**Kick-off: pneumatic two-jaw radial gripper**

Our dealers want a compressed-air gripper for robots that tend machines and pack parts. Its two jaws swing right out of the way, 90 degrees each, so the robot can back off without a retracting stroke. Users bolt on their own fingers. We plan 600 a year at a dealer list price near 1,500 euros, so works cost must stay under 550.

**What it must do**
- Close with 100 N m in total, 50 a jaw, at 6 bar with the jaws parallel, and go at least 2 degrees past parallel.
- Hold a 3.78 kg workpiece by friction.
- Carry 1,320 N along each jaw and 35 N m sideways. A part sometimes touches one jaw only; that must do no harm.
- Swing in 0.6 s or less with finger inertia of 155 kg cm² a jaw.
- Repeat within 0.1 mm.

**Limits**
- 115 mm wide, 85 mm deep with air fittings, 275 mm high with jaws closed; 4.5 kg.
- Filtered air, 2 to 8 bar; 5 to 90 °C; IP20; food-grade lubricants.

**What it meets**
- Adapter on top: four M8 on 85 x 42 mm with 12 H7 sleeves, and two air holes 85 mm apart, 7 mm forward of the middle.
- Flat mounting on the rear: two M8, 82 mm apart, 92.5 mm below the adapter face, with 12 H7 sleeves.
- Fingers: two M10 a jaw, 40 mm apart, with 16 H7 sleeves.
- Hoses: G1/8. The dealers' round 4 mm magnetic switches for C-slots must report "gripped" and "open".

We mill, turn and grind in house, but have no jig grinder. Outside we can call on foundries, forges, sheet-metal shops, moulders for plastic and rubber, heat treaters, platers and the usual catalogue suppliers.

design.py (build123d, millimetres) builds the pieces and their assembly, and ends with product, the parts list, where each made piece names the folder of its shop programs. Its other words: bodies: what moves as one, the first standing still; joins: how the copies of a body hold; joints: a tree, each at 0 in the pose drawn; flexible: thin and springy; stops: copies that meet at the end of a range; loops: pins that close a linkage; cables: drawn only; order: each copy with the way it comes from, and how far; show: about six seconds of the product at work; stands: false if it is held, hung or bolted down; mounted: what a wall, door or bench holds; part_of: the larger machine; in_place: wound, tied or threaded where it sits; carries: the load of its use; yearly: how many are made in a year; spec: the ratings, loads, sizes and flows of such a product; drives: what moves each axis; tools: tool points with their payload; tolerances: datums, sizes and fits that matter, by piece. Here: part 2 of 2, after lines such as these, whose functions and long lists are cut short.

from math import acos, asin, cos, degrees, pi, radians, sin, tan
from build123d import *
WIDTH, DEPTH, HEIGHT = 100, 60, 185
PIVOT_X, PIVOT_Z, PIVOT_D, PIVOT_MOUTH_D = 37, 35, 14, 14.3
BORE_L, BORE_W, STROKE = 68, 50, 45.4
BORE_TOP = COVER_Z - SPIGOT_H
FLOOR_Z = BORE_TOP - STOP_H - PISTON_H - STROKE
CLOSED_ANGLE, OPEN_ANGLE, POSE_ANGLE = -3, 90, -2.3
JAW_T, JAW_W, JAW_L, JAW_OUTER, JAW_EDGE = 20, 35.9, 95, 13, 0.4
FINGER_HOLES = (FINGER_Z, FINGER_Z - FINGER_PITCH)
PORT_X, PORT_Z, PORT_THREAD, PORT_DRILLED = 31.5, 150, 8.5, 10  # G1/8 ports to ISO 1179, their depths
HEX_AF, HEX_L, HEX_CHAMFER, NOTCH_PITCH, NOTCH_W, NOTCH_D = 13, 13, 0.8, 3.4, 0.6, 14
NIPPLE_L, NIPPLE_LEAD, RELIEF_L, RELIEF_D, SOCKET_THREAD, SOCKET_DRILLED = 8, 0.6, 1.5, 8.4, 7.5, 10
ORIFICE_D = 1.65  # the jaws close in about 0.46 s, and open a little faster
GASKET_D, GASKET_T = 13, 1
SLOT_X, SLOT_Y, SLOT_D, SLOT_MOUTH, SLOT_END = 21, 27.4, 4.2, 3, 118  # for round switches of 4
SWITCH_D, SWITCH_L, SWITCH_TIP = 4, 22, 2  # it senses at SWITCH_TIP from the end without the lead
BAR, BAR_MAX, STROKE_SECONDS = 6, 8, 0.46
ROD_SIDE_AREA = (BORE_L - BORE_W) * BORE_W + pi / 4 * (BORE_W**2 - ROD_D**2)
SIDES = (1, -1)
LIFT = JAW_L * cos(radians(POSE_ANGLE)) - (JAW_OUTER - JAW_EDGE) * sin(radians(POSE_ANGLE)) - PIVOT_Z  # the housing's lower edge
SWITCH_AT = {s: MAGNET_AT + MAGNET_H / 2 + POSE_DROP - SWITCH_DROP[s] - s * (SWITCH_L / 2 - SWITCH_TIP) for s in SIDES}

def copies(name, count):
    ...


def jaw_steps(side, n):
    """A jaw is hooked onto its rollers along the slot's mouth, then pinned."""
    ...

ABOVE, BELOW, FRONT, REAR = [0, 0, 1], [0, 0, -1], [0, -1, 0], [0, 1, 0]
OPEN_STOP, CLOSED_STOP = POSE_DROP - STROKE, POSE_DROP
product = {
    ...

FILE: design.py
    # Greased as they go in, with food-grade (NSF H1) greases: bore, seals, band and rod with pneumatic grease;
    # cam slots, journals, shoes and guide grooves with high-pressure grease, renewed through the open jaw room every 2 million cycles.
    "order": [
        {"put": ["Housing-1"]},
        {"put": ["Rod seal-1"], "from": ABOVE, "travel": 115},
        {"put": ["Rod bush-1"], "from": ABOVE, "travel": 115},
        {"put": ["Circlip-1"], "from": ABOVE, "travel": 115},
        # Each bush is drawn in to its flange by a bolt through its seat
        {"put": ["Pivot bush-1", "Pivot bush-2"], "path": [[0, 15, 0], [0, 0, -50]]},
        {"put": ["Pivot bush-3", "Pivot bush-4"], "path": [[0, -15, 0], [0, 0, -50]]},
        *[{"group": f"lined roller {n}", "steps": [
            {"put": [f"Cam roller-{n}"]},
            {"put": [f"Roller bush-{n}"], "from": REAR, "travel": 15}]} for n in range(1, 5)],
        {"group": "driver", "steps": [
            {"put": ["Yoke-1"]},
            {"put": copies("Drive pin", 2), "from": FRONT, "travel": 40},
            {"put": ["Piston rod-1"], "from": ABOVE, "travel": 15},
            {"put": ["Yoke screw-1"], "from": BELOW, "travel": 30},
            *[{"put": [f"@lined roller {n}"], "from": way, "travel": 20} for n, way in enumerate(2 * [REAR, FRONT], 1)],
            {"put": ["Guide shoe-1", "Guide shoe-3"], "from": REAR, "travel": 10},
            {"put": ["Guide shoe-2", "Guide shoe-4"], "from": FRONT, "travel": 10}]},
        {"put": ["@driver"], "from": BELOW, "travel": 170},  # the yoke screw gets its full torque once the shoes have centred the yoke
        *jaw_steps(1, 1),
        *jaw_steps(-1, 2),
        {"put": ["Damper seat-1"], "from": ABOVE, "travel": 50},
        {"put": ["Damper ring-1"], "from": ABOVE, "travel": 50},
        {"group": "sealed piston", "steps": [
            {"put": ["Piston-1"]},
            {"put": copies("Magnet", 2), "from": ABOVE, "travel": 10},
            {"put": ["Stem seal-1"], "from": ABOVE, "travel": 20},
            {"put": ["Piston seal-1"], "from": ABOVE, "travel": 20},
            {"put": ["Guide band-1"], "in_place": "wound"}]},
        {"put": ["@sealed piston"], "from": ABOVE, "travel": 50},
        {"put": ["Damper ring-2"], "from": ABOVE, "travel": 40},
        {"put": ["Damper cap-1"], "from": ABOVE, "travel": 40},
        {"put": ["Piston screw-1"], "from": ABOVE, "travel": 50},
        {"group": "sealed cover", "steps": [
            {"put": ["Cover-1"]},
            {"put": ["Cover seal-1"], "from": BELOW, "travel": 15}]},
        {"put": ["@sealed cover"], "from": ABOVE, "travel": 30},
        {"put": copies("Cover screw", 4), "from": ABOVE, "travel": 25},
        {"put": copies("Channel plug", 2), "from": ABOVE, "travel": 15},
        {"put": copies("Sealing ring", 2), "from": FRONT, "travel": 10},
        {"put": copies("Throttle fitting", 2), "from": FRONT, "travel": 15},
        {"put": copies("Plug seal", 2), "from": FRONT, "travel": 10},
        {"put": copies("Port plug", 2), "from": FRONT, "travel": 15},
        *[{"put": [name], "path": [[0, 0, LIFT + SLOT_END - SWITCH_L / 2 - SWITCH_AT[s]], [0, 15, 0]]} for s, name in zip(SIDES, copies("Magnetic switch", 2))],
    ],
    "show": [
        {"move": {"piston": OPEN_STOP}, "seconds": 1.8},
        {"move": {"piston": -12}, "seconds": 1.4},
        {"move": {"piston": -3}, "seconds": 1},
        {"move": {"piston": OPEN_STOP}, "seconds": 0.9},
        {"move": {"piston": 0}, "seconds": 0.9},
    ],
    "stands": False,
    "mounted": ["Housing-1"],
    "part_of": "handling robot",
    "carries": [{"on": [name], "newtons": 1320} for name in copies("Base jaw", 2)],
    "spec": {
        "size": [WIDTH, None, HEIGHT + JAW_L - PIVOT_Z],
        "grams": 3640,
        "ip": 20,  # the jaw room is open, and the jaws can crush: the machine guards them
        "mates": [["Throttle fitting-1", "G1/8"], ["Throttle fitting-2", "G1/8"], ["Housing-1", "M8"], ["Base jaw-1", "M10"], ["Base jaw-2", "M10"]],
        # 1597 N on a lever of 79 mm give both jaws 127 N m. The seals and a friction of 0.05 to 0.1 in the lined bushes
        # leave 112 to 103 (114 to 105 at -3 degrees, 96 to 86 at +7).
        # 50 N m a jaw holds round the gripping position only; in the swing and when open it is 10 to 18
        "work": [{"drive": "piston", "by": "fluid", "out": jaw_name, "travel": CLOSED_ANGLE - OPEN_ANGLE, "newtons": 50000, "rated": round(ROD_SIDE_AREA * BAR / 10)}
                 for jaw_name in ("right jaw", "left jaw")],
        # Closing moment, highest pressure, and the jaws' rated side moment of 35 N m as a force at the lower finger hole
        "loads": [{"joint": "right jaw", "newton_metres": 50}, {"joint": "left jaw", "newton_metres": 50}, {"in": "Housing-1", "bar": BAR_MAX},
                  *[{"on": name, "newtons": round(35000 / -FINGER_HOLES[1]), "way": REAR, "at": [s * PIVOT_X, 0, LIFT + PIVOT_Z + FINGER_HOLES[1]]}
                    for s, name in zip(SIDES, copies("Base jaw", 2))]],
        # The ports are plugged as delivered; in use hose fittings take the plugs' place, so each flow begins under its plug
        "flows": [{"of": "air", "bar": BAR, "bore": ORIFICE_D,
                   "in": [s * PORT_X, -DEPTH / 2 - GASKET_T - HEX_L + SOCKET_THREAD, LIFT + PORT_Z],
                   "out": [s * BORE_W / 2, 0, LIFT + z]} for s, z in ((-1, BORE_TOP - 1), (1, FLOOR_Z + 1))],
    },
}
